We fly relief supplies for aid agencies and build our own field equipment.
We need an uncrewed fixed-wing cargo aircraft that delivers to places without a runway, is unloaded there and comes home by road.

1. Carry 80 kg, including a crate of 800 x 400 x 350 mm, loaded by hand. Our lashings fit standard tie-down track of 25.4 mm pitch.
2. Fly for three hours at 100 km/h or more, fully loaded, on petrol.
3. Fly loaded or empty without the crew changing ballast.
4. Take off from our trolley, which has two flat rails 220 mm apart, centre to centre.
5. Come down on rough open ground, slowing the freight at no more than 8 g. It must also come down safely after an engine failure.
6. Stand 3.8 g in flight, with a factor of 1.5 to breaking.
7. Give the operator a steerable day-and-night view, from straight down to the horizon ahead.
8. Run on 28 V like our ground sets, with 500 W generated in flight.
9. Let anyone on the ground stop the engine from outside. A fault in that circuit must not cost control in flight.
10. Stand rigged in a shelter 7.5 m wide, 5 m long and 1.7 m high.
11. Come apart with hand tools, by two people within an hour, into loads no larger than 4.2 x 2.5 m in plan.
12. Weigh no more than 155 kg empty, so that six people can lift it.
13. Live outdoors in rain, dust and strong sun.
14. We need 60 a year. Cost matters, but so does reliability: a middle-priced product.

The maker is a general small-series workshop for metal, wood and plastics. It buys castings, mouldings, laminates, profiles, electronics and finishing from the usual suppliers.

**Design reasoning**

**Loads and landing**

1. **Design mass: 240 kg.** My first allowance for the empty aircraft is 120 kg, but the parts add up to 138 kg. With 80 kg of freight and 22 kg of fuel that makes 240 kg, or 2.35 kN. The load cases are 3.8 g in flight, 5.7 g at breaking and 6 g on landing.

2. **Parachute and airbag, no wheels.** Wheels need the runway that isn't there. Four lift rotors of 1.2 m would need 2,354^1.5 / √(2 x 1.225 x 4.5) = 34 kW even if perfect, more than the whole cruise engine. A 250 kg recovery parachute also covers engine failure. A 330 L airbag under the belly takes up 6 m/s over 335 mm: 36 / (2 x 0.335) = 54 m/s², or 5.5 g on average. Two HDPE strips, 220 mm apart, sit on the trolley's rails.

**A propeller behind, and the weight that follows it**

3. **Pod, two booms, pusher propeller.** A tractor engine would balance more easily, but it takes the nose, where the camera needs its view. The pusher leaves the nose to the camera and the middle to the freight. The booms stand 2,060 mm apart and leave 500 mm beside each blade tip. The shaft is 528 mm above the strips' underside, so a propeller over 1,056 mm would reach below them. A four-blade propeller of 960 mm leaves 48 mm.

4. **Heavy equipment goes forward.** Two 6.2 kg battery packs stand at x 220 and the 7.8 kg parachute at x 560, measured from the nose. I estimate the centre of gravity at x 1,981 empty and 1,947 loaded, and the neutral point at x 2,045. Over a mean chord of 698 mm the smallest margin is about 9%. Two lines engraved in the cargo floor, at x 1,810 and 1,970, show where the freight's centre of gravity must lie.

**A wing that comes apart**

5. **Main spar: its own extrusion.** Half the lift acts about 1.22 m outboard of the wing bolts: 1.177 kN x 1.22 m = 1.44 kN m for each g. The section is 50 x 100 mm with 5.5 mm flanges and 3 mm webs. At the bolt hole it has 27,400 mm³, so 5.7 g gives 299 MPa. 6061-T6 typically breaks at 310, but as an extrusion it is guaranteed only to 260, which is reached at 5.7 x 260 / 299 = 5.0 g. The same section must therefore be extruded in 7020-T6, which is guaranteed to 350 in flanges and webs alike. A plain tube with a 4 mm wall is heavier and reaches 317 MPa. Some 400 kg of profile a year justifies a die.

6. **Outer wings on a tongue.** A 10 mm 7075 plate slides into the main spar and is held by two 16 mm pins. At its worst hole, 5.7 g gives 3.84 kN x 1.03 m / 10,070 mm³ = about 393 MPa. 6061 would break; 7075 yields near 500. One M6 bolt at the rear spar holds the panel fore and aft, and the electrical plug mates as the wing slides home.

7. **Booms: 100 x 1 mm tube in split clamps.** The tail's estimated 580 N m in a 6 g landing gives 580,000 / 7,000 = 83 MPa at the clamp's dowel hole. Booms, fins and stabiliser come off as one frame.

**Skins, frames and freight**

8. **Formed ASA over plywood and aluminium.** Carbon laminate would be lighter, but its lay-up labour doesn't suit a middle price. Pod skins are 1.5 mm, in polycarbonate round the engine, outer wing skins 1.2 and centre wing and tail skins 0.8. The spars carry bending without them. Top-hat stringers steady those of centre wing and stabiliser.

9. **Side door.** It is hinged at the top and held up by a gas spring, with two quarter-turn latches. Between the spring's pin and the jamb 929 mm stays clear for the 800 mm crate. Two tie-down tracks are bolted through the floor to the lower longerons.

**Drive and controls**

10. **Engine close behind the bay.** The flat twin is about 460 mm wide, and the tail of the pod is only some 250, so a coupling, tube and shaft carry the drive aft. A welded steel truss holds the shaft's two 6205 bearings. The engine gives 27 kW at 7,800 rpm through a 1.6:1 gear: about 50 N m at the propeller at peak and 47 continuously. I estimate that the propeller takes 48 at full speed, so full power is for short climbs. The coupling is rated at 120.

11. **One type of servo, six times.** Each gives 6.4 N m at stall and 2.1 continuously. The 20 mm arm and 34 mm horn multiply that by 1.7 at neutral.

| Surface | Estimated need, N m | Continuous | At stall |
|---|---|---|---|
| Aileron | 3.6 | 3.6 | 10.9 |
| Elevator, two servos | 3.5 | 7.1 | 21.8 |
| Rudder | 1.6 | 3.6 | 10.9 |

12. **Camera turret.** Two direct-drive motors of 0.3 N m turn the camera directly, so there is no gear play. Pan is endless; tilt runs from 10° up to 90° down.

13. **Supply.** Known steady loads are 67 W, and six stalled servos take 420 W: 487 of the generator's 500 W. The packs cover peaks. The stop button always cuts ignition. In flight the autopilot holds the servo supply in by its own path. The parachute has its own cell and trigger; a lead from the power board arms it.

14. **Cables and hoses.** Engine leads run in two conduits under the bay's roof, and wing looms pass over the tank with a plug at each field joint. In the bay, the petrol feed and its valves lie in an aluminium trough above the freight.

**Making**

- Skins: vacuum-formed on one-sided tools and routed. Panels are split so that each leaves its tool.
- Frames, ribs and floors: laser-cut plywood with slots and tenons that locate each other.
- Centre and tail spars, longerons and booms: sawn and drilled profiles. Outer wing spars: laser-cut and bent sheet. Tongues and loaded ribs: laser-cut 7075; ribs at the outer wings' joints: 6061.
- Shaft, bearing housing, bushes and sleeves: turned. Boom clamps: milled.
- Tip caps, fairings, hoods and servo cradles: printed in PA12, which needs no tools at 60 sets a year.
- Tank: rotationally moulded HDPE.
- Bought: engine, propeller, servos, gimbal motors, camera, avionics, batteries, parachute, airbag, latches, hinge and fasteners.

**Assembly and service**

1. Thread frames and floors on the longerons; fit tanks, engine, truss and shaft.
2. Fit avionics and parachute, then bond the skins, leaving the right side open.
3. Fit turret, packs and door.
4. Bolt on the centre wing from inside, then close the right side.
5. Fit airbag, strips and tail frame, then the outer wings.
6. Fit cowls, propeller and hatches; weigh and balance.

Airbag and strips change from outside. Control surfaces and servos come off with the skins on.

**Check against the brief**

The model below still has its main spar in 6061-T6. I can't release it for building until that alloy is changed.

1. Crate and track: met. The crate passes about 30 mm under the open door's edge. Track pitch is 25.4 mm. Holding 80 kg isn't shown: floor, longerons and tracks must be worked out for the load cases.
2. Three hours at 100 km/h: to be tested. At an assumed lift-to-drag ratio of 9 and a propeller efficiency of 60%, cruise takes about 12 kW and 5.4 kg/h, or 16 kg; the tank holds about 21.
3. No ballast changes: to be tested in flight. Both packs and the parachute must always be aboard.
4. Trolley: met for the rails, strips at 220 mm. Take-off is open: how far the nose can rise before the blades touch the trolley must be worked out.
5. Landing under 8 g and after engine failure: to be drop-tested.
6. Strength: not met with the spar in 6061-T6, which is sure only to 5.0 g. With the stronger alloy, main spar and tongue hold by calculation. The outer wings' 2.5 mm spars must still be calculated at the last tongue bolt; then the whole wing needs a static test.
7. Camera view: met, +10° to -90°.
8. 28 V and 500 W: by rating only. The generator's maker must confirm its output at cruise speed.
9. Engine stop: to be tested on the first aircraft, with the stop lead cut as well.
10. Shelter: met, 6.51 x 4.51 x 1.48 m without the trolley.
11. Transport: met for size; the largest load is 3.77 x 2.26 m. The hour is to be timed.
12. Mass: met, 138 kg by the parts' sum.
13. Weather: to be tested. In strong sun or a hard pull-up the thin wing skins may ripple; if so, they need more stringers or thicker sheet.
14. Cost: not costed. Reliability and the working hours for 60 a year haven't been estimated either, and must be before release.

These weak spots stay open. The balance is further aft than I'd like, and must be recalculated from the first weighing. The ailerons have no spare continuous torque: they need a shorter servo arm or a stronger servo. The turret hangs to 26 mm above the strips' underside, so stones can reach it and the blades after landing. It needs a guard, and the propeller a brake that parks the blades clear; neither is in the model yet. By estimate the truss resonates at 39 and 48 Hz, between idle and flight speed, and needs a ground vibration test, then stiffer tubes or a barred speed range if that confirms it.

design.py (build123d, millimetres) builds the pieces and their assembly, and ends with product, the parts list, where each made piece names the folder of its shop programs. Its other words: bodies: what moves as one, the first standing still; joins: how the copies of a body hold; joints: a tree, each at 0 in the pose drawn; loops: pins that close a linkage; cables: drawn only; order: each copy with the way it comes from, and how far; show: about six seconds of the product at work; carries: the load of its use; yearly: how many are made in a year; spec: the ratings, loads, sizes and flows of such a product; drives: what moves each axis; tools: tool points with their payload; balances: it walks, flies, swims or balances. Part 1 of 7:

FILE: design.py
"""Fixed-wing cargo drone. x runs aft from the nose, y to the right wing, z up from the belly strips."""

import math
from bisect import bisect
from functools import cache

from build123d import *


LEFT, RIGHT = SIDES = (-1, 1)
UPPER, LOWER = 1, -1
BOND = 0.15  # glue line
SEAM = 1  # gap round a hatch
BED = 0.08  # sealant under a fitting

# ---- Pod. Its skins are formed sheet, its frames birch plywood
# x, half width, keel, roof, chine radius, shoulder's half width, shoulder's drop, bevel's drop
POD = [
    (0, 0, 348, 348, 0, 0, 0, 0),
    (30, 98, 278, 410, 30, 76, 12, 34),
    (120, 142, 178, 492, 48, 104, 22, 70),
    (260, 186, 98, 584, 62, 130, 30, 110),
    (430, 226, 50, 674, 70, 158, 34, 135),
    (640, 256, 26, 742, 72, 185, 36, 150),
    (850, 270, 20, 784, 72, 202, 36, 156),
    (1060, 274, 20, 801, 72, 212, 36, 160),
    (1300, 275, 20, 804, 72, 215, 36, 160),
    (2050, 275, 20, 804, 72, 215, 36, 160),
    (2400, 275, 20, 795, 72, 215, 34, 151),
    (2640, 270, 26, 786, 70, 208, 32, 144),
    (2880, 246, 76, 762, 64, 186, 30, 120),
    (3150, 194, 184, 708, 54, 142, 26, 88),
    (3450, 124, 356, 644, 46, 88, 24, 64),
    (3660, 82, 448, 610, 40, 52, 22, 54),
]
POD_WALL = 1.5
KEEL, ROOF = -0.5, 10.5  # where these lie on the way round a section
CAP_END = 386  # square to the hatch line
CHEEK_END, DECK_SEAM, FIREWALL_SEAM, COWL_END, POD_END = 825, 1700, 2640, 3520, 3640
DECK_LINE, COWL_LINE = 612, 565
BELLY_X0, BELLY_HALF = 415.5, 150
HATCH_RISE, HATCH_LONG, CHUTE_END, CHUTE_LINE = 4.8, 835, 1095, 158
HATCH = Plane((0, 0, 385)).rotated((0, -HATCH_RISE, 0))  # the nose hatch lies on this plane
PAN_RISE = 28.3
PAN = Plane((FIREWALL_SEAM, 0, 46)).rotated((180, -PAN_RISE, 0), Extrinsic.XYZ)  # the belly pan hangs from this plane
PAN_LONG = (COWL_END - FIREWALL_SEAM) / math.cos(math.radians(PAN_RISE))
PAN_LOUVRES, LOUVRE = (45, 82, 119, 156, 400, 445, 490, 535, 580, 625), (30, 200)  # cooling air: four slots in, six out
EXHAUST_ALONG, EXHAUST_D, COLLAR_ALONG, COLLAR_GAP = 250, 28, 275, 8
EXHAUST_COLLAR, COLLAR_DEPTH, DUCT_SCREW_DEPTH, ENGINE_SPIGOT = (125, 1, 117), -5, 8, (122.6, 112, 20)  # the hot air's way out
DOOR_X0, DOOR_X1, DOOR_Z0, DOOR_Z1, DOOR_R, DOOR_GAP = 1410, 2390, 62, 589, 30, 6
HINGE_Z, HINGE_X0, HINGE_X1, HINGE_R = 585, 1450, 2350, 3
FIXED_LEAF, DOOR_LEAF, HINGE_SCREWS = 46, 26, (-400, -240, -80, 80, 240, 400)
DOOR_RIB_X, DOOR_RIB_T, STRINGER_Z, STRINGER_T, DOOR_INSIDE = (1466, 1895, 2324), 9, (92, 573), 9, 238
SPRING_PINS, SPRING_POSTS = ((-231, 481), (-225, 311)), (24, 50)  # on door and frame
POST_D, POST_FLANGE, SPRING_SEAT, POST_THREAD = 16, (36, 4), 3, 15
SWITCH_D, SWITCH_DEPTH, SEAL_SQUEEZE = 8, 25, 1.2
MAGNET, MAGNET_FACE, HOLDER, HOLDER_PEG = (6, 3), 41.5, (12, 11, 10), (34, 4)
JAMB_OUT, JAMB_IN = 20, 14
LATCH_X, LATCH_Z, LATCH_BARREL, LATCH_PEG, LATCH_PLATE = (1442, 2358), 178, 20, 40, (44, 130, 8)
SCUFF_Z, SCUFF_T, LATCH_GUARD, GUARD_AT, FRAME_SCREW_Z = (70, 138), 0.8, (16, 28, 5), (1400, 158), (121, 142)
CAM_DEPTH, CAM_T, CAM_WIDE, CAM_REACH, KEEPER_FOOT, KEEPER_SCREWS = 16, 4, 24, 42, 7, ((-18, -30), (18, -30))
TAB = (20, 40, 4)  # nut tab: across, along and thick
TAB_HOLE, TAB_BEND = 11, 3
BAY_MIDDLE, STRIP_LONG, STRIP_Y, STRIP_PITCH, STRIP_SINK, STRIP_RAMP = 1900, 1120, 110, 300, 20, 26
STRIP = [(-12, 0), (12, 0), (12, 25.5), (-12, 23.9)]  # belly wear strips
STRIP_WAIST = [(12, 5), (5, 10), (5, 19), (12, 22)]
KEEL_DRAINS, DRAIN_D, LIMBER_D, OVERFLOW_AT = (815, 1070, 1310, 2405, 2435), 6, 16, (2480, -124)  # each room drains at its lowest end
SEAM_STRAP, BELLY_PLATE = (30, 1), (30, 20, 4)  # wide and thick; tapped, inside the belly
AIRBAG_X, AIRBAG_HALF, AIRBAG_Z, AIRBAG_INLET, AIRBAG_SEAT = (1325, 2395), 90, 4, 1350, 6  # packed flat between the strips

# ---- Frames: front face and thickness
NOSE_FRAME, CHUTE_FRAME, MID_FRAME = (411, 6), (822, 6), (1082, 6)
BAY_FRONT, BAY_REAR, FIREWALL = (1376, 9), (2415, 9), (2631, 9)
FLOOR_BEAMS, COWL_RING, RING_WIDE, HEAT_SHIELD = ((1725, 9), (2066, 9)), (FIREWALL_SEAM, 12), 22, 0.4
LOW_LONGERON = (175, 46, 30, 30, 1.5)  # y, underside, wide, high, wall
TOP_LONGERON = (180, 672, 30, 60, 2)
LONGERON_END = FIREWALL_SEAM - 1
LONGERON_HOLES, LONGERON_HOLE = (1125, 1180, 1235, 1290, 1345, 1430, 1490, 2465, 2520, 2575), 32  # lighten the top ones where they bend least
DOUBLER, DOUBLER_ENDS, DOUBLER_RIVETS = (340, 40, 3), (30, 20), (-158, 158)  # its flat middle, and its width at the ends
LONGERON_PLUG_T, PLUG_PIN, PLUG_PIN_AT = 20, (4, 30), (2626, -18)
STAY, STAY_R, STAY_Y, STAY_FLAT, STAY_X, STAY_RIVETS = (25, 4), 6, 177.5, 18, (2426, 2472), (2437, 2455)  # its end and its knee
RIVET_D, RIVET_HOLE = 4.8, 4.9
TONGUE_BOLT, CROSS_BOLT = (13, 12), (33, 10)  # plain grip and thread: no thread lies in a bore that carries shear
CONDUIT_Y, CONDUIT_Z, CONDUIT_D, CONDUIT_WALL = 215, 645, 20, 1
SHELF_Z, SHELF_T, SHELF_INSIDE, HEADER_T, HEADER_INSIDE = 609, 6, 226, 12, 209
FLOOR_Z, FLOOR_T, FLOOR_HALF = 76, 6, 232
LOAD_MARKS, LOAD_MARK = (1810, 1970), (0.15, 456, 0.3)  # the freight's centre of gravity goes between them; wide, long and deep
TRACK, TRACK_PITCH, TRACK_BOLTS, TRACK_ACCESS = (950, 34, 10), 25.4, (-16, -5, 5, 16), 16
NOSE_FLOOR_X, NOSE_FLOOR_Z, NOSE_FLOOR_T = 100, 226, 9
NOSE_BEAM_X, NOSE_BEAM_Y, NOSE_BEAM_T, NOSE_BEAM_Z = (215, 520), 130, 6, (52, 104, 150)  # tip and end of the chin; underside, top of the tenon, halving
CHUTE_SHELF_Z, CHUTE_SHELF_T = 320, 9  # behind the parachute, under the avionics
CHUTE_X, CHUTE, CHUTE_EARS = 560, (220, 300, 400), (80, 162)  # on the nose floor, as far forward as bottle and roof allow
NOSE_FLOOR_WINDOW = (685, 780, -120, 120, 30)  # for the airbag's hose
NOSE_SIDE_WINDOWS = ((505, 615, 156, 212), (665, 790, 156, 230))
TENON, TENON_Y, MORTISE_PLAY = 40, 100, 0.17
SIDE_WINDOW = (164, 236, 112, 315)  # beside the nose beams
LOOM_Y, LOOM_Z = 90, 734  # the wing looms pass over the tank
FIREWALL_WINDOWS, FIREWALL_SLEEVE = ((-195, 195, 105, 285, 50), (-120, 120, 640, 745, 40)), 12

# ---- Wing. Rows: station, leading edge, chord, thickness, camber, flare of the nose at the root
WING_Z, JOINT_Y, DIHEDRAL = 786, 1130, 2.3
WING_WALL, CENTRE_WALL, EDGE = 1.2, 0.8, 1  # skins of the outer and the centre wing, and half the trailing edge
ROOT = (1675, 805, 116, 16)
CENTRE = [(0, *ROOT, 34), (225, *ROOT, 34), (265, *ROOT, 16), (315, *ROOT, 5), (385, *ROOT, 0), (JOINT_Y + 10, *ROOT, 0)]
OUTER = [(0, *ROOT, 0), (370, 1682, 750, 108, 15, 0), (2060, 1704, 352, 56, 7, 0)]
TIP = [OUTER[-1], (2090, 1706, 345, 54, 7, 0), (2110, 1714, 330, 44, 7, 0), (2121, 1734, 298, 22, 7, 0)]
ROOT_SEAM, MID_SEAM, TRAILING_SEAM, OUTER_START = 400, 560, 2310, 4
MAIN_SPAR = (1890, 12, 50, 100, 5.5)  # x, height over the chord, wide, high, flange
MAIN_WEB, MAIN_SPAR_R = 3, 1  # an extrusion of its own
MAIN_NUT, MAIN_NUT_PLAY = (25, 20), 1.2  # flat bar, along the spar and high; clear of each web
REAR_SPAR = (2200, 14, 40, 60, 2)  # a plain tube
RIB_T, PLATE_T, TIE_WEB = 4, 3, 17
ROOT_RIB_Y, CENTRE_RIB_Y = (57, 130), (ROOT_SEAM, MID_SEAM, 845)
CLEAT_T, CLEAT_LONG, CLEAT_LUG, LUG_RIVETS, SPAR_RIVETS = 1.5, 94, 24, (37, 13), (13, 18)  # rivets: off the spar's middle, and their depth or pitch
SPAR_HOLES, SPAR_HOLE, REAR_HOLES, REAR_HOLE = (235, 295, 350, 450, 510, 610, 670), 40, (725, 785, 900), 30  # lighten the spars' webs; the last three in the rear one only
HAT_WIDE, HAT_BASE, HAT_CROWN, HAT_HIGH, HAT_T, HAT_BOND = 30, 18, 8, 14, 0.5, 0.04  # the stringers
LONG_STRINGERS, NOSE_STRINGER = (1826, 1955, 2016, 2077, 2250, TRAILING_SEAM, 2378), 1768  # under the upper skin
SIDE_STRINGERS = ((2136, UPPER), (1985, LOWER), (2090, LOWER), (2270, LOWER), (2350, LOWER))  # from root rib to boom rib
WING_STRAP, CENTRE_CAP_X, CENTRE_CAP_Y, RIB_END = (32, 0.8), (1890, 2192), 200, 2440
OUTER_RIB_Y = (190, 380, 565, 750, 925, 1080, 1215, 1355, 1525, 1700, 1865, 2030)
NOSE_LAP, NOSE_STRIP_T, NOSE_BOND, CAP_X, CAP_T, SHROUD_T = 10, 1, 0.19, 1867, 6, 4  # what the skins are bonded to between the ribs
CHANNEL_LONG, CHANNEL_T, CHANNEL_R = 2040, 2.5, 7.5
CHANNEL_ROOT, CHANNEL_TIP = (94, 32, 12), (28, 22, 6)  # deep, flange, height over the chord
COVER_T, COVER_R, COVER_LIP = 0.8, 2.4, 11  # closes the channel to a box
TONGUE_T, TONGUE_IN, TONGUE_OUT, TONGUE_BOLTS = 10, 420, 300, (45, 95, 145, 235, 280)
JOINT_PINS, JOINT_PIN_D, NUT_PLATE = (745, 935), 16, (32, 10)
DRAG_SPAR, DRAG_BOLT_Y, DRAG_NOSE, DRAG_BEVEL, DRAG_BLOCK_T = (20, 20, 1.5), 1105, 18, 20, 20  # the outer wing's rear fitting
BRIDLE_Y, BRIDLE_SLOT, BRIDLE_NOTCH = 150, (14, 22), (26, 14)  # the parachute's bridle
TONGUE_SPACER = (25, 4, 16.5)  # diameter, wall and length
PIN_HATCH = (1744, 1850, 712, 968)
WING_LOOM_X, LAMP_LEAD_X, NOSE_LEAD_X, SOCKET_Z, PORT_IN_WEB = 2075, 1960, 1785, 15, 336
GROMMET_HOLE = 12
SHOE_Y, SHOE_WIDE, SHOE_T, SHOE_TOP, SENSOR_X, TIP_LAMP_X = {LEFT: 425, RIGHT: 48}, 86, 5, 13, 1710, 1850
SATCOM_X, FILLER_X, FILLER_Y, FILLER_D = 2105, 2162, -100, 30
SCUPPER, SCUPPER_FLANGE, SCUPPER_COLLAR, SCUPPER_DRAIN, SCUPPER_PLAY = (52, 2, 14.5), (66, 5), (38, 10.5), 21, 2  # what lies under the flange
FILLER_SEAL, SEAL_GROOVE, SEAL_DEPTH = 2, (33.2, 2.7), 7.5  # O-ring 30 x 2

# ---- Booms
BOOM_Y, BOOM_Z, BOOM_D, BOOM_WALL, BOOM_X0, BOOM_X1 = 1030, 662, 100, 1, 2075, 3900
BAND_X, BAND_WIDE, BAND_T, BOOM_CAP_X, BOOM_VENT_X = (2880, 3435), 44, 2, 2610, 2710
BLISTER, BLISTER_OUT, BLISTER_RISE, BLISTER_END, FAIRING_PORTS = (180, 36), 28, 15, 135, (4024, 4086)  # half axes, and its axis off the boom's
SADDLE_X, SADDLE_T, SADDLE_HALF, SADDLE_BOLT_Z = (2112, 2420), 20, 35, 66
CLAMP_SCREW_Y, CLAMP_EAR, CLAMP_GAP, SADDLE_R, RING_R = 65, 8, 1, 58, 55
BOOM_PORT_X, KEEL_SOCKET_Z, PLUG_X, PLUG_T = 2155, -57, (3705, 3878), 6
BOOM_WEB_TENONS, BOOM_WEB_TENON, BOOM_WEB_T = (2118, 2225, 2318, 2410), 36, 2

# ---- Tail
TAIL_WALL, TAIL_R = 0.8, 13  # skin, and the nose radius of elevator and rudders
RUDDER_X, FIN_Z0, FIN_Z1, FIN_TOP, FIN_FOOT = 4345, 600, 1392, 1476, 486
FIN_EDGES = [(FIN_Z0, 3920, 4506), (732, 3915, 4492), (FIN_Z1, 4114, 4421)]  # height, leading and trailing edge
FIN_RIB_Z = (FIN_Z0, 810, 1005, 1200, FIN_Z1 - RIB_T)
POST_X, POST = 4180, (40, 25, 1.5)
STUB_X0, STUB_PORT_X, GUSSET, GUSSET_T = 3700, 4090, (100, 70), 1.5
STAB_Z, STAB_LE, STAB_CHORD, STAB_HALF, ELEVATOR_X = 772, 4050, 400, 1003, 4355
STAB_SPAR, STAB_RIB_Y, STAB_BOLT, STAB_PLUG = (40, 30, 1.2), (180, 540, 665, 998), 9, 20
STAB_STRINGERS, STAB_CAP_X, LEAD_NOTCHES, WHIP_BRACKET = (4135, 4260), (4190, 4328), (-731, -71, 731), (44, 34, 4)
CUFF_Y, WHIP_X, FIN_PATCH, FIN_LAMP = 955, 4235, (4222, 1285), (4136, 1458)
FAIRING_WALL, CUFF_LAP = 1.2, 12  # of the tail's printed caps, fairings and cuffs
TAIL_LOOM_X, FIN_LEAD_X, SERVO_LEAD_X = 4118, 4140, 4220
FIN_CAP = [(FIN_Z1 + BOND, 4114, 307, 47.5), (1462, 4134, 279, 44), (1472, 4141, 268, 36), (FIN_TOP, 4152, 252, 20)]  # height, nose, chord, thickness
VENTRAL = [(FIN_FOOT, 4190, 250, 16), (492, 4166, 300, 32), (510, 4125, 360, 39), (550, 4034, 466, 42), (FIN_Z0 - BOND, 3920, 586, 43.6)]
RUDDER_CAP = [(FIN_Z1 + BOND, TAIL_R, 76), (1462, TAIL_R, 68), (1472, 10, 64), (FIN_TOP, 5, 58)]  # height, nose radius, chord
RUDDER_HEEL = [(490, 6, 40), (497, 11, 82), (512, TAIL_R, 122), (536, TAIL_R, 148), (566, TAIL_R, 159), (FIN_Z0 - BOND, TAIL_R, 161)]
FAIRING = [(BOOM_X1 + BOND, 50, 50), (3930, 50, 55), (3975, 47, 57), (4040, 41, 45), (4110, 33, 32), (4175, 26, 19)]  # x, half width, half height

# ---- Control surfaces. In a hinge's frame x runs aft, y along the hinge, and the link lies on the -z side
CONTROL_WALL, CONTROL_GAP = 0.8, 7
TUBE_D, TUBE_WALL, TUBE_BORE, BUSH_D, EYE_SHANK, EYE_SEAT = 10, 1, 10.1, 12, 8, 13
AILERON_R, AILERON_CHORD, AILERON_HALF, AILERON_AT = 19.5, 120, 470, (2201, 855, 8)
AILERON_SWEEP, AILERON_DROOP, AILERON_EYES = 12.5, 3.8, (-455, -150, 150, 455)
ELEVATOR_CHORD, ELEVATOR_HALF, ELEVATOR_MITRE = STAB_LE + STAB_CHORD - ELEVATOR_X, 1002, 44
ELEVATOR_EYES, ELEVATOR_HORNS = (-945, -300, 300, 945), (-600, 600)
RUDDER_EYES, RUDDER_HORN = (728, 1045, 1340), 665
COVE, COVE_WALL, EYE_REACH, EYE_WIDE, EYE_R, END_PLAY = 20, 1, 25, 10, 9, 0.3
EYE_SLEEVE, SLEEVE_FLAT, SLEEVE_SPOT, EYE_SCREW_HOLE = (12.95, 8.05), 5.5, (10, 8), 7.5
SERVO_X, SERVO_ARM, HORN_ARM, HORN_T, LINK_Y = -85, 20, 34, 4, 5.5
SERVO_MIDDLE, SERVO_HALF, SERVO_EAR, SERVO_PLAY = SERVO_X - 10, (20, 10), (27.5, 2.5), 0.1
SERVO_SEAT, MOUNT_SCREWS, COVER_POSTS, MOUNT_HALF = -16, (-34, 8), ((-130, -19.5), (-54, -19.5)), 14
SERVO_WINDOW, HOOD_WALL, HOOD_SEAT = (-138, -44, -47, 26), 1.6, -16.5
WING_HOOD, STAB_HOOD, FIN_HOOD = (20.9, 8.8), (15.2, 3.9), (14.2, 2.9)  # the skin's depth at the hinge, and its slope

# ---- Drive
SHAFT_Z, PROP_X, PROP_R, BLADE_TURN, SPINNER_D, SPINNER_END = 528, 3715, 480, 18, 160, 3772
BUFFER_H, ENGINE_HOLES = 30, 70
ENGINE_X = sum(FIREWALL) + HEAT_SHIELD + BUFFER_H
CRANK_END, COUPLING_LONG, COUPLING_BOLTS, SPIGOT, DRIVE_TUBE = 244, 40, 31, 50, (32, 4)
TRUSS_FOOT, TRUSS_HEAD, TRUSS_TUBE, TRUSS_SPREAD, FOOT, SHIM_T = 177, 48, (14, 0.8), (40, 24), (60, 22, 6), 1
TAIL_PLATE_X, TAIL_PLATE_T, HOUSING_LONG, HOUSING_D, HOUSING_FLANGE, HOUSING_BOLTS = 3501, 3, 133, 60, (100, 10), 43
TAIL_RIM, TAIL_SPOKE, HOUSING_PILOT, EDGE_TRIM = 9, 14, (58, 2.5), (2, 1.5, 4)  # trim: over the edge, its lips' thickness and depth
BEARING_X, BEARING = (3510, 3610), (25, 52, 15)  # 6205
SHAFT_X0, FLANGE_SEAT, NUT_X, SHAFT_X1, KEY_X = 3448, 24, 3670, 3686, 3648
SHAFT_BORE, HUB_SPACER, FLANGE_NECK = (14, 150), (33, 25.05, 4), 48
HOUSING_WAIST = (54, 32, 100)  # diameter, start and end
FLANGE_FACE, FLANGE_D, FLANGE_T, PROP_BOSS, PROP_BOLTS, CRUSH_T = 3688, 96, 12, 54, 37.5, 6
BLADE_RIM = (50, 6)  # round each blade's root on the spinner
COLLAR_WALL = 1.5
COLLAR_END, COLLAR_WEB_X, COLLAR_SCREWS, SKIRT_X, SKIRT_SCREWS, SPINNER_WALL = 3646, 3590, 62, 3650, 40, 2.5
TANK_Z, TANK, TANK_R, TANK_WALL, PUMP_Z = 670, (900, 316, 116), 30, 3, 330
OUTLETS, TANK_VENT, HEADER_TANK, HEADER_TANK_Z, HEADER_PORTS = ((1500, 88), (2300, 108)), (2300, -35), (110, 160, 90), 345, (0, 35, -35)
VALVE_BOSS, VALVE, VALVE_BARB = (28, 6, 16), (24, 20, 20), 30  # flange, its height, the tank's hole
GUARD_Y, GUARD_Z, GUARD, GUARD_T, GUARD_EAR, GUARD_SCREW = 98, 581, (52, 30), 0.8, (22, 20), 13  # over the petrol feed
STRAP_X, STRAP_WIDE, STRAP_T, STRAP_R, STRAP_GROOVE, STRAP_PORT = (1660, 2110), 25, 2, 3, 5, 10

# ---- Turret and avionics
TURRET_X, TURRET_Z, TURRET_R, BALL_R, BALL_HALF, LENS_D = 268, 100, 86, 74, 52, 44
GIMBAL_D, GIMBAL_H, ROTOR_BOLTS, STATOR_BOLTS, YOKE_TOP = 60, 22, 15, 22, 86
DAMPER_H, TURRET_DAMPERS = 15, 60
TRAY_X, TRAY, TRAY_DAMPERS = 955, (246, 340, 3), (100, 150)
BOARD, BOARD_HOLES, BOARD_AT, STANDOFF = (150, 120, 1.6), [(x, y) for x in (-70, 0, 70) for y in (-55, 55)], (0, 80), 10
SOCKETS = {"left pack": (-66, 4), "right pack": (-66, 30), "generator": (22, 44), "left wing": (63, -8), "right wing": (63, 26),
           "avionics": (-50, -42), "engine": (-26, -42), "stop": (-4, -42), "turret": (20, -42), "recovery": (-65, -27)}  # on the power board
AUTOPILOT_AT, RADIO_AT, BOX, BOX_EARS = (-62, -80), (62, -80), (90, 64, 30), 53
BATTERY_X, BATTERY_Y, BATTERY, BATTERY_EARS, EAR_T = 220, 58, (190, 110, 180), (103, 35), 4  # far forward, to balance engine and tail
BOTTLE_X, BOTTLE, BOTTLE_END, BOTTLE_EARS = 385, (114, 300), 45, (22, 175)  # 2 L at 300 bar is 539 L of free air, and 436 L as it comes out cold; the airbag needs 395
DOME_AT, STOP_AT, BREATHER_AT = (1140, 70), (1120, 686), (1105, -64)
WING_VENT, COWL_VENT, STAB_VENT, CHEEK_VENT, DOOR_PATCH = (2105, -854), (2940, 0), (4100, -80), (440, 135, 6), (1900, 538)

X, Y, Z = Vector(1, 0, 0), Vector(0, 1, 0), Vector(0, 0, 1)
ON_BASE = (Align.CENTER, Align.CENTER, Align.MIN)


# ======================================================================== features


def on(at, z_dir, x_dir=None):
    """A place with its z axis along z_dir."""
    return Plane(origin=at, x_dir=x_dir, z_dir=z_dir).location


def block(x0, x1, y0, y1, z0, z1, mode=Mode.ADD):
    with Locations(((x0 + x1) / 2, (y0 + y1) / 2, (z0 + z1) / 2)):
        Box(abs(x1 - x0), abs(y1 - y0), abs(z1 - z0), mode=mode)


def boss(at, along, d, length, mode=Mode.ADD):
    with Locations(on(at, along)):
        Cylinder(d / 2, length, align=ON_BASE, mode=mode)


def bore(at, along, d, depth):
    boss(at, along, d, depth, Mode.SUBTRACT)


def cone(at, along, d0, d1, length, mode=Mode.ADD):
    with Locations(on(at, along)):
        Cone(d0 / 2, d1 / 2, length, align=ON_BASE, mode=mode)


def slab(at, size, r, mode=Mode.ADD):
    """A block with round upright corners that stands on at, a point or a place."""
    base = Plane(at) if isinstance(at, Location) else Plane(origin=at)
    with BuildSketch() as plan:
        RectangleRounded(*size[:2], r)
    extrude(base * plan.face(), amount=size[2], mode=mode)


def pierce(places, d, reach=8):
    """Holes through a skin, along each place's z axis."""
    with Locations(*places):
        Cylinder(d / 2, 2 * reach, mode=Mode.SUBTRACT)


def patch(x0, x1, y0, y1, r=0, mode=Mode.ADD):
    with Locations(((x0 + x1) / 2, (y0 + y1) / 2)):
        RectangleRounded(abs(x1 - x0), abs(y1 - y0), r, mode=mode) if r else Rectangle(abs(x1 - x0), abs(y1 - y0), mode=mode)


def window(x0, x1, y0, y1, r=0):
    patch(x0, x1, y0, y1, r, Mode.SUBTRACT)


def holes(spots, d):
    with Locations(*spots):
        Circle(d / 2, mode=Mode.SUBTRACT)


def outline(points, mode=Mode.ADD):
    add(facing_up(Wire.make_polygon(points)), mode=mode)


def facing_up(wire):
    face = Face(wire)
    return face if face.normal_at().Z > 0 else -face


def trim(waste, plane=Plane.XY):
    """Routs a sketch out of a formed skin, along the plane's normal."""
    extrude([plane * f for f in waste.faces()], amount=1000, both=True, mode=Mode.SUBTRACT)


def bent_strip(line, wide, thick, r):
    """A bent strip. line: the corners of its middle in x and z, with its underside on z = 0."""
    with BuildPart() as strip:
        with BuildSketch(Plane.XZ):
            with BuildLine():
                FilletPolyline([(x, z + thick / 2) for x, z in line], radius=r + thick / 2)
            trace(line_width=thick)
        extrude(amount=wide / 2, both=True)
    return strip.part


def circle_of(r, count, start=0):
    return [(r * math.cos(a := math.radians(start + 360 * k / count)), r * math.sin(a)) for k in range(count)]


def across(y, thickness):
    """Stands a flat piece up, square to y and centred on that station."""
    return Pos(0, y + thickness / 2, 0) * Rot(90, 0, 0)


def corners(a, b):
    return [(i * a, j * b) for i in SIDES for j in SIDES]


def solve(f, lo, hi):
    """Where f changes sign between lo and hi."""
    rising = f(hi) > f(lo)
    for _ in range(32):
        mid = (lo + hi) / 2
        lo, hi = (lo, mid) if (f(mid) > 0) == rising else (mid, hi)
    return (lo + hi) / 2


# ======================================================================== the pod's lines


def pod_sizes(x):
    """A row of POD at any x, on curves that never overshoot; they run with the root of x, which rounds the nose."""
    roots = [math.sqrt(row[0]) for row in POD]
    k = min(bisect(roots, math.sqrt(x)), len(POD) - 1) - 1
    h = roots[k + 1] - roots[k]
    t, sizes = (math.sqrt(x) - roots[k]) / h, []
    for i in range(1, 8):
        p, q, r = [(POD[j + 1][i] - POD[j][i]) / (roots[j + 1] - roots[j]) for j in (max(k - 1, 0), k, min(k + 1, len(POD) - 2))]
        m0, m1 = [2 * a * b / (a + b) if a * b > 0 else 0 for a, b in ((p, q), (q, r))]
        sizes.append((1 + 2 * t) * (1 - t) ** 2 * POD[k][i] + t * (1 - t) ** 2 * h * m0 + t * t * (3 - 2 * t) * POD[k + 1][i] + t * t * (t - 1) * h * m1)
    return sizes


@cache
def pod_net(x):
    """Control points of the section: shallow vee, chine, side, bevel, shoulder and crown."""
    w, keel, roof, r, shoulder, drop, bevel = pod_sizes(x)
    side = roof - keel - bevel - 1.6 * r
    lean = 0.045 * side
    half = [(0.2 * (w - r), keel), (w - 1.3 * r, keel + 0.13 * r), (w - 0.2 * r, keel + 0.27 * r), (w, keel + 1.3 * r), (w, keel + 1.1 * r + 0.4 * side),
            (w - 0.4 * lean, roof - bevel - 0.1 * side), (w - lean, roof - 0.82 * bevel), (0.7 * shoulder + 0.3 * (w - lean), roof - 0.84 * drop - 0.16 * bevel),
            (shoulder, roof - drop), (0.8 * shoulder, roof - 0.55 * drop), (0.35 * shoulder, roof)]
    return half + [(-y, z) for y, z in reversed(half)]


def pod_point(x, s):
    net, k, t = pod_net(x), math.floor(s), s % 1
    weights = ((1 - t) ** 3, 3 * t**3 - 6 * t * t + 4, -3 * t**3 + 3 * t * t + 3 * t + 1, t**3)
    return Vector(x, *(sum(w * net[(k - 1 + j) % len(net)][i] for j, w in enumerate(weights)) / 6 for i in (0, 1)))


def pod_normal(x, s):
    return (pod_point(x, s + 0.01) - pod_point(x, s - 0.01)).cross(pod_point(x + 0.1, s) - pod_point(x - 0.1, s)).normalized()


def pod_ring(x, s, depth):
    """The point at that depth under the skin, in the plane at x."""
    n = pod_normal(x, s)
    return pod_point(x, s) - Vector(0, n.Y, n.Z) * (depth / (n.Y**2 + n.Z**2))


@cache
def pod_half_width(x, z, depth=0):
    return pod_ring(x, solve(lambda s: pod_ring(x, s, depth).Z - z, KEEL, ROOF), depth).Y


def pod_flank(x, z, side):
    """A place on the pod's side: z outward, x aft."""
    s = solve(lambda s: pod_point(x, s).Z - z, KEEL, ROOF)
    return pod_place(x, s if side > 0 else 2 * ROOF - s)


def pod_crown(x, y, middle=ROOF):
    """A place on the roof, or with KEEL on the belly."""
    return pod_place(x, solve(lambda s: pod_point(x, s).Y - y, middle - 3, middle + 3))


def pod_place(x, s):
    n = pod_normal(x, s)
    return on(pod_point(x, s), n, X - n * n.X)


def quartered(points):
    """A smooth ring through 44 points, in four edges."""
    curve = Edge.make_spline(points, periodic=True, parameters=list(range(45))).geom_adaptor()
    quarters = [([points[(k + j) % 44] for j in range(12)], [Vector(curve.DN(t, 1)) for t in (k, k + 11)]) for k in range(0, 44, 11)]
    return Wire([Edge.make_spline(*quarter, parameters=list(range(12)), scale=False) for quarter in quarters])


POD_STATIONS = [850 * (k / 30) ** 2 for k in range(1, 31)] + [850 + 62 * k for k in range(1, 46)] + [POD[-1][0] - 1]


@cache
def pod_body(depth, x0, x1, joint=KEEL):
    """The pod from before x0 to past x1, less depth all round. Its loft closes at joint, away from the panel that is cut from it."""
    stations = POD_STATIONS[max(bisect(POD_STATIONS, x0) - 2 - (depth > 0), 0):bisect(POD_STATIONS, x1) + 2 + (depth > 0)]
    rings = []
    for x in stations:
        points = [pod_point(x, s) - pod_normal(x, s) * depth for s in (joint + k / 2 for k in range(44))]
        if x in (stations[0], stations[-1]):
            flat = sum(p.X for p in points) / len(points)
            points = [Vector(flat, p.Y, p.Z) for p in points]
        rings.append(quartered(points))
    return Solid.make_loft(rings)


def pod_skin(x0, x1, keep, joint=KEEL, frame=Plane.XY, outer=0, inner=POD_WALL):
    """Adds what lies of the skin inside the box keep, in frame's coordinates."""
    add(frame.to_local_coords(pod_body(outer, x0, x1, joint)))
    block(*keep, mode=Mode.INTERSECT)
    add(frame.to_local_coords(pod_body(inner, x0, x1, joint)), mode=Mode.SUBTRACT)


def pod_section(x, depth=POD_WALL + BOND):
    """A frame's outline: its x is the aircraft's y, its y the aircraft's z."""
    points = [pod_ring(x, KEEL + k / 2, depth) for k in range(44)]
    return facing_up(quartered([Vector(p.Y, p.Z) for p in points]))


def hatch_point(along, over):
    """x and z of a point in the nose hatch's frame."""
    p = HATCH.from_local_coords((along, 0, over))
    return p.X, p.Z


UNDER_SCREW = Pos(0, -TAB_HOLE, -TAB[2])


def nut_tab_at(x, z, side, lean):
    """Places of a nut tab that lies inside the skin at x, z, and of the screw that holds a panel to it. The screw's end points up, less lean toward the nose."""

    def under_skin(i, j, depth):
        p = Vector(x, 0, z) + Vector(i, 0, j).rotate(Axis.Y, -lean)
        return p + Y * side * pod_half_width(p.X, p.Z, depth)

    a, b, c, d = [under_skin(i, j, POD_WALL + BOND / 3) for i, j in corners(TAB[0] / 2, TAB[1] / 2)]
    normal = max(((p - a).cross(c - a).normalized() * side for p in (b, d)), key=lambda n: min((p - a).dot(n) for p in (b, d)))
    head = under_skin(0, TAB_HOLE, -BOND)
    seat = head - normal * (head - a).dot(normal)
    return on(seat, normal, (a - c) * side) * UNDER_SCREW, on(head, normal)


def nut_tabs(seam, lean=0, sides=SIDES):
    return [nut_tab_at(x, z, side, lean) for side in sides for x, z in seam]


def side_cowl_tabs(sides=SIDES):
    """Two a side on the belly pan, and two let into the cowl ring."""
    return nut_tabs(PAN_SEAM, PAN_RISE, sides) + nut_tabs(RING_SEAM, -90, sides)


HATCH_SEAM = [hatch_point(along, 0) for along in (260, 500, 760)]
CHUTE_SEAM = [hatch_point(along, CHUTE_LINE) for along in (885, 1045)]
COWL_SEAM = [(x, COWL_LINE) for x in (2720, 3000, 3280)]
PAN_SEAM = [((p := PAN.from_local_coords((along, 0, 0))).X, p.Z) for along in (420, 780)]
RING_SEAM = [(COWL_RING[0] + TAB[1] / 2 + 0.5, z) for z in (200, 317)]  # the lower ones


# ======================================================================== the aerofoils


def fullness(u):
    """Half thickness of a four-digit NACA section of thickness 1, at the share u of its chord."""
    return 5 * (0.2969 * math.sqrt(u) - 0.126 * u - 0.3516 * u**2 + 0.2843 * u**3 - 0.1036 * u**4)


def row_at(rows, y):
    k = min(max(bisect([row[0] for row in rows], y) - 1, 0), len(rows) - 2)
    t = (y - rows[k][0]) / (rows[k + 1][0] - rows[k][0])
    return tuple(a + (b - a) * t for a, b in zip(rows[k], rows[k + 1]))


def mirrored(rows):
    return [(-row[0], *row[1:]) for row in reversed(rows)]


def handed(rows, side):
    return rows if side > 0 else mirrored(rows)


def foil_point(row, u, face, depth=0):
    """x and z on the UPPER or LOWER face, that depth under the skin."""
    _, nose, chord, thick, camber, flare = row

    def skin(root):
        u = root * root
        h = thick * fullness(u) + EDGE * u
        return nose + chord * u + 0.05 * h * (1 - u) - flare * max(1 - 4 * u, 0) ** 2, 4 * camber * u * (1 - u) + face * h

    (x, z), (x1, z1) = skin(math.sqrt(u)), skin(math.sqrt(u) + 1e-5)
    step = face * math.hypot(x1 - x, z1 - z)
    return x + depth * (z1 - z) / step, z - depth * (x1 - x) / step


def foil_height(row, x, face, depth=0):
    return foil_point(row, solve(lambda u: foil_point(row, u, face, depth)[0] - x, 0, 1), face, depth)[1]


def foil_place(row, x, face, depth=0):
    """A place on the skin: z outward, y or -y along the span."""
    aft = Vector(2, 0, foil_height(row, x + 1, face, depth) - foil_height(row, x - 1, face, depth))
    return on((x, row[0], foil_height(row, x, face, depth)), aft.cross(Y) * face, aft)


def foil_curve(row, face, depth, end=1.0, start=0):
    points = [foil_point(row, end * (k / 20) ** 2, face, depth) for k in range(start, 21)]
    return [Vector(x, row[0], z) for x, z in points]


def spline(points):
    return Edge.make_spline(points, parameters=list(range(len(points))))


def foil_wire(row, depth=0, end=1.0):
    top, bottom = foil_curve(row, UPPER, depth, end), foil_curve(row, LOWER, depth, end)
    top[0] = bottom[0] = (top[0] + bottom[0]) / 2
    return Wire([spline(top), Edge.make_line(top[-1], bottom[-1]), spline(bottom)])


def foil_body(rows, depth=0, end=1.0, ruled=True):
    return Solid.make_loft([foil_wire(row, depth, end) for row in rows], ruled)


def closed_below(edges, first, last, face, drop):
    """Closes an outline, with draft, on the far side of the chord."""
    points = [last, Vector(last.X + 0.1 * drop, last.Y, -face * drop), Vector(first.X - 0.05 * drop, first.Y, -face * drop), first]
    return Wire([*edges, *(Edge.make_line(a, b) for a, b in zip(points, points[1:]))])


def span_of(rows, y0, y1):
    return [row_at(rows, y0), *(row for row in rows if y0 + 1 < row[0] < y1 - 1), row_at(rows, y1)]


def foil_half(rows, face, depth, y0, y1):
    curves = [foil_curve(row, face, depth) for row in span_of(rows, y0, y1)]
    return Solid.make_loft([closed_below([spline(c)], c[0], c[-1], face, 12) for c in curves], True)


def foil_skin(rows, face, wall, y0, y1, x0=0, x1=5000):
    """Adds one face's skin between two stations."""
    add(foil_half(rows, face, 0, y0, y1))
    block(x0, x1, y0 - 1, y1 + 1, face * BOND / 2, face * 200, Mode.INTERSECT)
    add(foil_half(rows, face, wall, y0 - 5, y1 + 5), mode=Mode.SUBTRACT)


def rib_section(row, wall, x_end):
    """A rib's outline: its x is the aircraft's, its y the height over the chord."""
    return facing_up(Plane.XZ.to_local_coords(foil_wire((0, *row[1:]), wall + BOND, (x_end - row[1]) / row[2])))


def mean_line(row, x):
    return (foil_height(row, x, UPPER) + foil_height(row, x, LOWER)) / 2


def lighten(row, spots, web=11):
    for x in spots:
        holes([(x, mean_line(row, x))], round(foil_height(row, x, UPPER) - foil_height(row, x, LOWER) - 2 * web))


def bay(row, x0, x1, web):
    """A window in a rib that follows both skins."""
    top, bottom = [[Vector(x, foil_height(row, x, face, web)) for x in (x0 + (x1 - x0) * k / 6 for k in range(7))] for face in (UPPER, LOWER)]
    opening = facing_up(Wire([spline(top), Edge.make_line(top[-1], bottom[-1]), spline(bottom), Edge.make_line(bottom[0], top[0])]))
    add(opening.fillet_2d(6, opening.vertices()), mode=Mode.SUBTRACT)


def tail_row(station, nose, edge, hinge):
    """A symmetric section that is as thick at its hinge as the control surface's nose."""
    u = (hinge - nose) / (edge - nose)
    return station, nose, edge - nose, (TAIL_R - EDGE * u) / fullness(u), 0, 0


WING = mirrored(CENTRE[1:]) + CENTRE[1:]
PLAIN = CENTRE[-1]
FIN = [tail_row(*row, RUDDER_X) for row in FIN_EDGES]
STAB = [tail_row(y, STAB_LE, STAB_LE + STAB_CHORD, ELEVATOR_X) for y in (-BOOM_Y, BOOM_Y)]
AILERON = [(y, AILERON_R, AILERON_CHORD) for y in (-AILERON_HALF, AILERON_HALF)]  # station, nose radius, chord behind the hinge
ELEVATOR = [(y, TAIL_R, ELEVATOR_CHORD) for y in (-ELEVATOR_HALF, ELEVATOR_HALF)]
RUDDER = [(z, TAIL_R, edge - RUDDER_X) for z, _, edge in (FIN_EDGES[0], FIN_EDGES[-1])]


def drop_edges(row, face, depth):
    """One face of a control surface: a round nose about the hinge, and a straight flank."""
    y, r, chord = row
    lean = math.asin((r - CONTROL_WALL) / chord)
    a, b, c = [Vector((r - depth) * math.sin(t), y, face * (r - depth) * math.cos(t)) for t in (-math.pi / 2, -math.pi / 4, lean)]
    edge = Vector(chord, y, face * (CONTROL_WALL - depth))
    return [Edge.make_three_point_arc(a, b, c), Edge.make_line(c, edge)], a, edge


def drop_half(rows, face, depth, past=0):
    return Solid.make_loft([closed_below(*drop_edges(row, face, depth), face, 12) for row in span_of(rows, rows[0][0] - past, rows[-1][0] + past)], True)


def drop_wire(row, depth=0):
    (top, _, a), (bottom, _, b) = drop_edges(row, UPPER, depth), drop_edges(row, LOWER, depth)
    return Wire([*top, Edge.make_line(a, b), *bottom])


def drop_section(row, short=26):
    """A control surface's rib, which stops short of the trailing edge."""
    _, r, chord = row
    lean, inner = math.asin((r - CONTROL_WALL) / chord), r - CONTROL_WALL - BOND
    x, h = inner * math.sin(lean), inner * math.cos(lean)
    end = h - (chord - short - x) * math.tan(lean)
    points = [(x, h), (chord - short, end), (chord - short, -end), (x, -h)]
    return facing_up(Wire([Edge.make_three_point_arc((x, -h), (-inner, 0), (x, h)), *(Edge.make_line(a, b) for a, b in zip(points, points[1:]))]))


CENTRE_AT = Pos(0, 0, WING_Z)
STAB_AT = Pos(0, 0, STAB_Z)

OUTER_AT = {side: Pos(0, side * JOINT_Y, WING_Z) * Rot(side * DIHEDRAL, 0, 0) for side in SIDES}
FIN_AT = {side: Pos(0, side * BOOM_Y, 0) * Rot(90, 0, 0) for side in SIDES}  # y is up, and the upper face looks left
AILERON_IN_WING = {side: Pos(AILERON_AT[0], side * AILERON_AT[1], AILERON_AT[2]) * Rot(0, 0, side * AILERON_SWEEP) * Rot(0, AILERON_DROOP, 0) for side in SIDES}
RUDDER_DRIVE_IN_FIN = {side: Pos(RUDDER_X, RUDDER_HORN, 0) * Rot(90 + 90 * side, 0, 0) for side in SIDES}  # the link lies inboard


def in_plan(place):
    """A place's shadow on the xy plane, for a sketch that faces up or down as the place does."""
    plane = Plane(place)
    return on((plane.origin.X, plane.origin.Y, 0), Z * math.copysign(1, plane.z_dir.Z), (plane.x_dir.X, plane.x_dir.Y, 0))


def plan_points(place, points):
    return [((p := (in_plan(place) * Pos(x, y)).position).X, p.Y) for x, y in points]


# ======================================================================== pod skins

FAR = 1000
IN_HATCH = HATCH.location.inverse()
INLET_HOLES = [(85, y) for y in (-35, 0, 35)]


def make_nose_hatch():
    with BuildPart() as hatch:
        pod_skin(0, HATCH_LONG, (-FAR, HATCH_LONG - SEAM / 2, -FAR, FAR, SEAM / 2, FAR), frame=HATCH)
        pierce([IN_HATCH * screw for _, screw in nut_tabs(HATCH_SEAM)], 4.5)
    return hatch.part


def turret_opening():
    with BuildSketch() as waste:
        with Locations((HATCH.to_local_coords(pod_crown(TURRET_X, 0, KEEL).position).X, 0)):
            Circle(TURRET_R + 7)
    return waste.sketch


def make_nose_cap():
    with BuildPart() as cap:
        pod_skin(0, CAP_END + 40, (-FAR, CAP_END - BOND / 2, -FAR, FAR, -FAR, -SEAM / 2), ROOF, HATCH)
        trim(turret_opening())
        pierce([IN_HATCH * pod_crown(x, y, KEEL) for x, y in INLET_HOLES], 20)
    return cap.part


def make_chute_hatch():
    with BuildPart() as hatch:
        pod_skin(780, CHUTE_END, (HATCH_LONG + SEAM / 2, CHUTE_END - SEAM / 2, -FAR, FAR, CHUTE_LINE + SEAM / 2, FAR), frame=HATCH)
        pierce([IN_HATCH * screw for _, screw in nut_tabs(CHUTE_SEAM)], 4.5)
    return hatch.part


DECK_X0 = hatch_point(CHUTE_END, CHUTE_LINE)[0] + SEAM / 2
BRIDLE_OUT = DECK_X0 - 10


def door_opening(inset=0, top=None):
    with BuildSketch() as opening:
        patch(DOOR_X0 + inset, DOOR_X1 - inset, DOOR_Z0 + inset, top or DOOR_Z1 - inset, DOOR_R - inset)
    return opening.sketch


def shell_waste(side):
    """What the router takes from a half shell, seen from the side: the hatches' and decks' share, and on the left the doorway."""
    low, step = -SEAM / 2, CHUTE_LINE - SEAM / 2
    with BuildSketch() as waste:
        outline([hatch_point(780, low), hatch_point(HATCH_LONG + SEAM / 2, low), hatch_point(HATCH_LONG + SEAM / 2, step), hatch_point(CHUTE_END - SEAM / 2, step),
                 (DECK_X0 - SEAM, DECK_LINE - BOND), (FIREWALL_SEAM + 20, DECK_LINE - BOND), (FIREWALL_SEAM + 20, 700), (760, 700)])
        if side == LEFT:
            add(door_opening())
    return waste.sketch


STRIP_SCREWS = [BAY_MIDDLE + k * STRIP_PITCH / 2 for k in (-3, -1, 1, 3)]
STRIP_LEAN = math.degrees(math.atan((STRIP[2][1] - STRIP[3][1]) / (STRIP[2][0] - STRIP[3][0])))
STRIP_T = (STRIP[2][1] + STRIP[3][1]) / 2
STRIP_BORE = Pos(0, 0, STRIP_T) * Rot(180 + STRIP_LEAN, 0, 0)  # on the strip's top, square to the belly
STRIP_AT = [Pos(BAY_MIDDLE, side * STRIP_Y, 0) * Rot(0, 0, 90 - 90 * side) for side in SIDES]
STRIP_HOLES = [strip * Pos(x - BAY_MIDDLE, 0, 0) * STRIP_BORE for strip in STRIP_AT for x in STRIP_SCREWS]


AIRBAG_HOLES = [pod_crown(x, side * (AIRBAG_HALF - 20), KEEL) for side in SIDES for x in (STRIP_SCREWS[0], BAY_MIDDLE, STRIP_SCREWS[-1])]
AIRBAG_PORT = pod_crown(AIRBAG_INLET, 0, KEEL)
DRAIN_HOLES, OVERFLOW_PORT = [pod_crown(x, 0, KEEL) for x in KEEL_DRAINS], pod_crown(*OVERFLOW_AT, KEEL)


def make_belly_skin():
    with BuildPart() as belly:
        pod_skin(BELLY_X0, FIREWALL_SEAM, (BELLY_X0, FIREWALL_SEAM - BOND / 2, -BELLY_HALF, BELLY_HALF, 0, 200), ROOF + 0.5)
        pierce(STRIP_HOLES + AIRBAG_HOLES, 4.5)
        pierce([AIRBAG_PORT], 12.5)
        pierce(DRAIN_HOLES, DRAIN_D)
        pierce([OVERFLOW_PORT], GROMMET_HOLE)
    return belly.part


def seam_strap(side):
    """Laps the seam between the belly and the side."""
    wide, thick = SEAM_STRAP
    keep = (BELLY_X0, FIREWALL_SEAM - 1, side * (BELLY_HALF - wide / 2), side * (BELLY_HALF + wide / 2), 0, 200)
    with BuildPart() as strap:
        pod_skin(BELLY_X0, FIREWALL_SEAM, keep, ROOF + 0.5, outer=-thick - BOND, inner=-BOND)
    return strap.part


def make_left_seam_strap():
    return seam_strap(LEFT)


def make_right_seam_strap():
    return seam_strap(RIGHT)


def cheek_waste():
    """The nose cap's and the hatch's share, seen from the side."""
    front, top = CAP_END + BOND / 2, -SEAM / 2
    with BuildSketch() as waste:
        outline([hatch_point(*p) for p in ((front, -420), (front, top), (900, top), (900, 80), (300, 80), (300, -420))])
    return waste.sketch


def cheek(side):
    with BuildPart() as panel:
        pod_skin(CAP_END - 30, CHEEK_END, (CAP_END - 30, CHEEK_END - BOND / 2, side * (BELLY_HALF + BOND), side * FAR, 0, 470), ROOF + 5 * side)
        trim(cheek_waste(), Plane.XZ)
        pierce([pod_flank(*CHEEK_VENT[:2], side)], CHEEK_VENT[2])
    return panel.part


def make_left_cheek():
    return cheek(LEFT)


def make_right_cheek():
    return cheek(RIGHT)


FRAME_SCREW_AT = [pod_flank(BAY_REAR[0] + BAY_REAR[1] / 2, z, LEFT) for z in FRAME_SCREW_Z]


def half_shell(side):
    with BuildPart() as shell:
        pod_skin(CHEEK_END, FIREWALL_SEAM, (CHEEK_END + BOND / 2, FIREWALL_SEAM - BOND / 2, side * (BELLY_HALF + BOND), side * FAR, 0, 680), ROOF + 5 * side)
        trim(shell_waste(side), Plane.XZ)
        if side == LEFT:
            pierce(FRAME_SCREW_AT, 3.2)
    return shell.part


def make_left_shell():
    return half_shell(LEFT)


def make_right_shell():
    return half_shell(RIGHT)


@cache
def wing_seat():
    """The hole in the decks that the wing sits in, seen from above."""
    nose, edge = ROOT[0] - CENTRE[0][5] - 1.5, ROOT[0] + ROOT[1] + 1.5
    lower = [foil_point(CENTRE[0], u, LOWER, -1.5) for u in (0.001, 0.004, 0.012, 0.03, 0.06, 0.1, 0.15, 0.22, 0.3, 0.4, 0.5, 0.6, 0.7, 0.8, 0.9, 0.96)]
    half = [(x, pod_half_width(x, z + WING_Z) + 1) for x, z in lower]
    half = [(nose, half[0][1] - 22), (nose + 0.5, half[0][1] - 6), *((x - 1, y) for x, y in half[1:]), (edge - 8, half[-1][1] - 14), (edge, half[-1][1] - 26)]
    with BuildSketch() as seat:
        outline(half + [(x, -y) for x, y in reversed(half)])
    return seat.sketch


def fore_deck_waste():
    """The wing's seat, and the front edge, which leans with the parachute hatch and is scalloped where the bridle comes out."""
    edge = [pod_point(DECK_X0, 6.5 + k / 3) for k in range(25)]
    front = [(DECK_X0 + SEAM - (p.Z - 634) * math.tan(math.radians(HATCH_RISE)), p.Y) for p in edge]
    with BuildSketch() as waste:
        outline([(DECK_X0, 290), (DECK_X0, 254), *front, (DECK_X0, -254), (DECK_X0, -290), (DECK_X0 - 60, -290), (DECK_X0 - 60, 290)])
        add(wing_seat())
        with Locations(*((BRIDLE_OUT - 24, side * BRIDLE_Y) for side in SIDES)):
            Circle(30)
    return waste.sketch


def make_fore_deck():
    with BuildPart() as deck:
        pod_skin(DECK_X0 - 30, DECK_SEAM, (DECK_X0 - 30, DECK_SEAM - BOND / 2, -FAR, FAR, DECK_LINE, FAR))
        trim(fore_deck_waste())
        pierce([pod_crown(*DOME_AT)], 12.5)
        pierce([pod_crown(*BREATHER_AT)], 6.5)
        pierce([pod_flank(*STOP_AT, side) for side in SIDES], 19.5)
    return deck.part


def make_saddle_deck():
    with BuildPart() as deck:
        pod_skin(DECK_SEAM, FIREWALL_SEAM, (DECK_SEAM + BOND / 2, FIREWALL_SEAM - BOND / 2, -FAR, FAR, DECK_LINE, FAR))
        trim(wing_seat())
    return deck.part


def make_top_cowl():
    with BuildPart() as cowl:
        pod_skin(FIREWALL_SEAM, COWL_END, (FIREWALL_SEAM + SEAM, COWL_END - SEAM, -FAR, FAR, COWL_LINE + SEAM / 2, FAR))
        pierce([screw for _, screw in nut_tabs(COWL_SEAM)], 4.5)
    return cowl.part


def side_cowl_waste():
    """The belly pan's share, seen from the side."""
    ends = [PAN.from_local_coords((along, 0, over)) for along, over in ((-30, -SEAM / 2), (PAN_LONG + 30, -SEAM / 2), (PAN_LONG + 30, 400), (-30, 400))]
    with BuildSketch() as waste:
        outline([(p.X, p.Z) for p in ends])
    return waste.sketch


def side_cowl(side):
    with BuildPart() as cowl:
        pod_skin(FIREWALL_SEAM, COWL_END, (FIREWALL_SEAM + SEAM / 2, COWL_END - SEAM / 2, side * 108.5, side * FAR, 0, COWL_LINE - SEAM / 2), ROOF + 5 * side)
        trim(side_cowl_waste(), Plane.XZ)
        pierce([screw for _, screw in side_cowl_tabs([side])], 4.5)
    return cowl.part


def make_left_cowl():
    return side_cowl(LEFT)


def make_right_cowl():
    return side_cowl(RIGHT)


def pan_waste():
    with BuildSketch() as waste:
        with Locations(*((x, 0) for x in PAN_LOUVRES)):
            SlotOverall(LOUVRE[1], LOUVRE[0], rotation=90)
        with Locations((COLLAR_ALONG, 0)):
            Circle(EXHAUST_COLLAR[0] / 2 + COLLAR_GAP)
    return waste.sketch


def make_belly_pan():
    with BuildPart() as pan:
        pod_skin(FIREWALL_SEAM, POD_END, (1.5, PAN_LONG - BOND, -FAR, FAR, 0, FAR), ROOF, PAN)
        trim(pan_waste())
    return pan.part


DOOR_TOP = HINGE_Z - HINGE_R - 1
DOOR_KEEP = (DOOR_X0 - 30, DOOR_X1 + 30, -200, -FAR, 0, DOOR_Z1 + 10)
LATCH_AT = [pod_flank(x, LATCH_Z, LEFT) * Pos(0, 0, 2 * BED) for x in LATCH_X]  # z outward, y up


def door_waste():
    with BuildSketch() as waste:
        patch(DOOR_X0 - 50, DOOR_X1 + 50, -20, DOOR_Z1 + 50)
        add(door_opening(DOOR_GAP, DOOR_TOP), mode=Mode.SUBTRACT)
        with Locations(*((x, LATCH_Z) for x in LATCH_X)):
            Circle(LATCH_BARREL / 2 + 0.2)
        with Locations(*((x, LATCH_Z - LATCH_PEG) for x in LATCH_X)):
            Circle(4.2)
    return waste.sketch


def make_door_skin():
    with BuildPart() as door:
        pod_skin(DOOR_X0, DOOR_X1, DOOR_KEEP, ROOF - 5)
        trim(door_waste(), Plane.XZ)
    return door.part


def make_scuff_strip():
    """Along the door's lower edge, between the latches."""
    clear = LATCH_PLATE[0] / 2 + 2
    with BuildPart() as strip:
        pod_skin(DOOR_X0, DOOR_X1, (LATCH_X[0] + clear, LATCH_X[1] - clear, -200, -FAR, *SCUFF_Z), ROOF - 5, outer=-SCUFF_T - BOND, inner=-BOND)
    return strip.part


def make_door_patch():
    with BuildPart() as panel:
        slab((0, 0, 0), (44, 22, 1.5), 3)
    return panel.part


def make_latch_guard():
    with BuildPart() as guard:
        slab((0, 0, 0), LATCH_GUARD, 4)
        fillet(guard.faces().sort_by(Axis.Z)[-1].edges(), 2)
    return guard.part


JAMB_DEPTH, JAMB_TOP = POD_WALL + BOND, 560


def jamb_waste():
    with BuildSketch() as waste:
        patch(DOOR_X0 - 50, DOOR_X1 + 50, -20, DOOR_Z1 + 50)
        add(door_opening(-JAMB_OUT + 8, DOOR_Z1 + 100), mode=Mode.SUBTRACT)
        add(door_opening(JAMB_IN, DOOR_Z1 + 100))
    return waste.sketch


def make_door_jamb():
    with BuildPart() as jamb:
        pod_skin(DOOR_X0, DOOR_X1, (*DOOR_KEEP[:5], JAMB_TOP), ROOF - 5, outer=JAMB_DEPTH, inner=JAMB_DEPTH + POD_WALL)
        trim(jamb_waste(), Plane.XZ)
    return jamb.part


def make_door_seal():
    """Drawn free: the door's edge squeezes it. The hinge closes the top edge, without a rain strip"""
    with BuildSketch() as waste:
        patch(DOOR_X0 - 50, DOOR_X1 + 50, -20, DOOR_Z1 + 50)
        add(door_opening(BOND), mode=Mode.SUBTRACT)
        add(door_opening(DOOR_GAP + SEAL_SQUEEZE, HINGE_Z - HINGE_R))
        patch(HINGE_X0 - 1, HINGE_X1 + 1, HINGE_Z - 20, DOOR_Z1 + 20)
    with BuildPart() as seal:
        pod_skin(DOOR_X0, DOOR_X1, DOOR_KEEP, ROOF - 5)
        trim(waste.sketch, Plane.XZ)
    return seal.part


# ======================================================================== wing and tail skins


def root_waste():
    """The bridle's legs go down to both spars"""
    with BuildSketch() as waste:
        with Locations(*((spar[0], side * BRIDLE_Y) for spar in (MAIN_SPAR, REAR_SPAR) for side in SIDES)):
            SlotOverall(BRIDLE_SLOT[1], BRIDLE_SLOT[0], rotation=90)
        with Locations((FILLER_X, FILLER_Y)):
            Circle(SCUPPER[0] / 2 + SCUPPER_PLAY)
    return waste.sketch


def make_root_skin():
    with BuildPart() as skin:
        foil_skin(WING, UPPER, CENTRE_WALL, -ROOT_SEAM + BOND, ROOT_SEAM - BOND, x1=TRAILING_SEAM - BOND)
        pierce([foil_place(CENTRE[0], SATCOM_X, UPPER)], 12.5)
        trim(root_waste())
    return skin.part
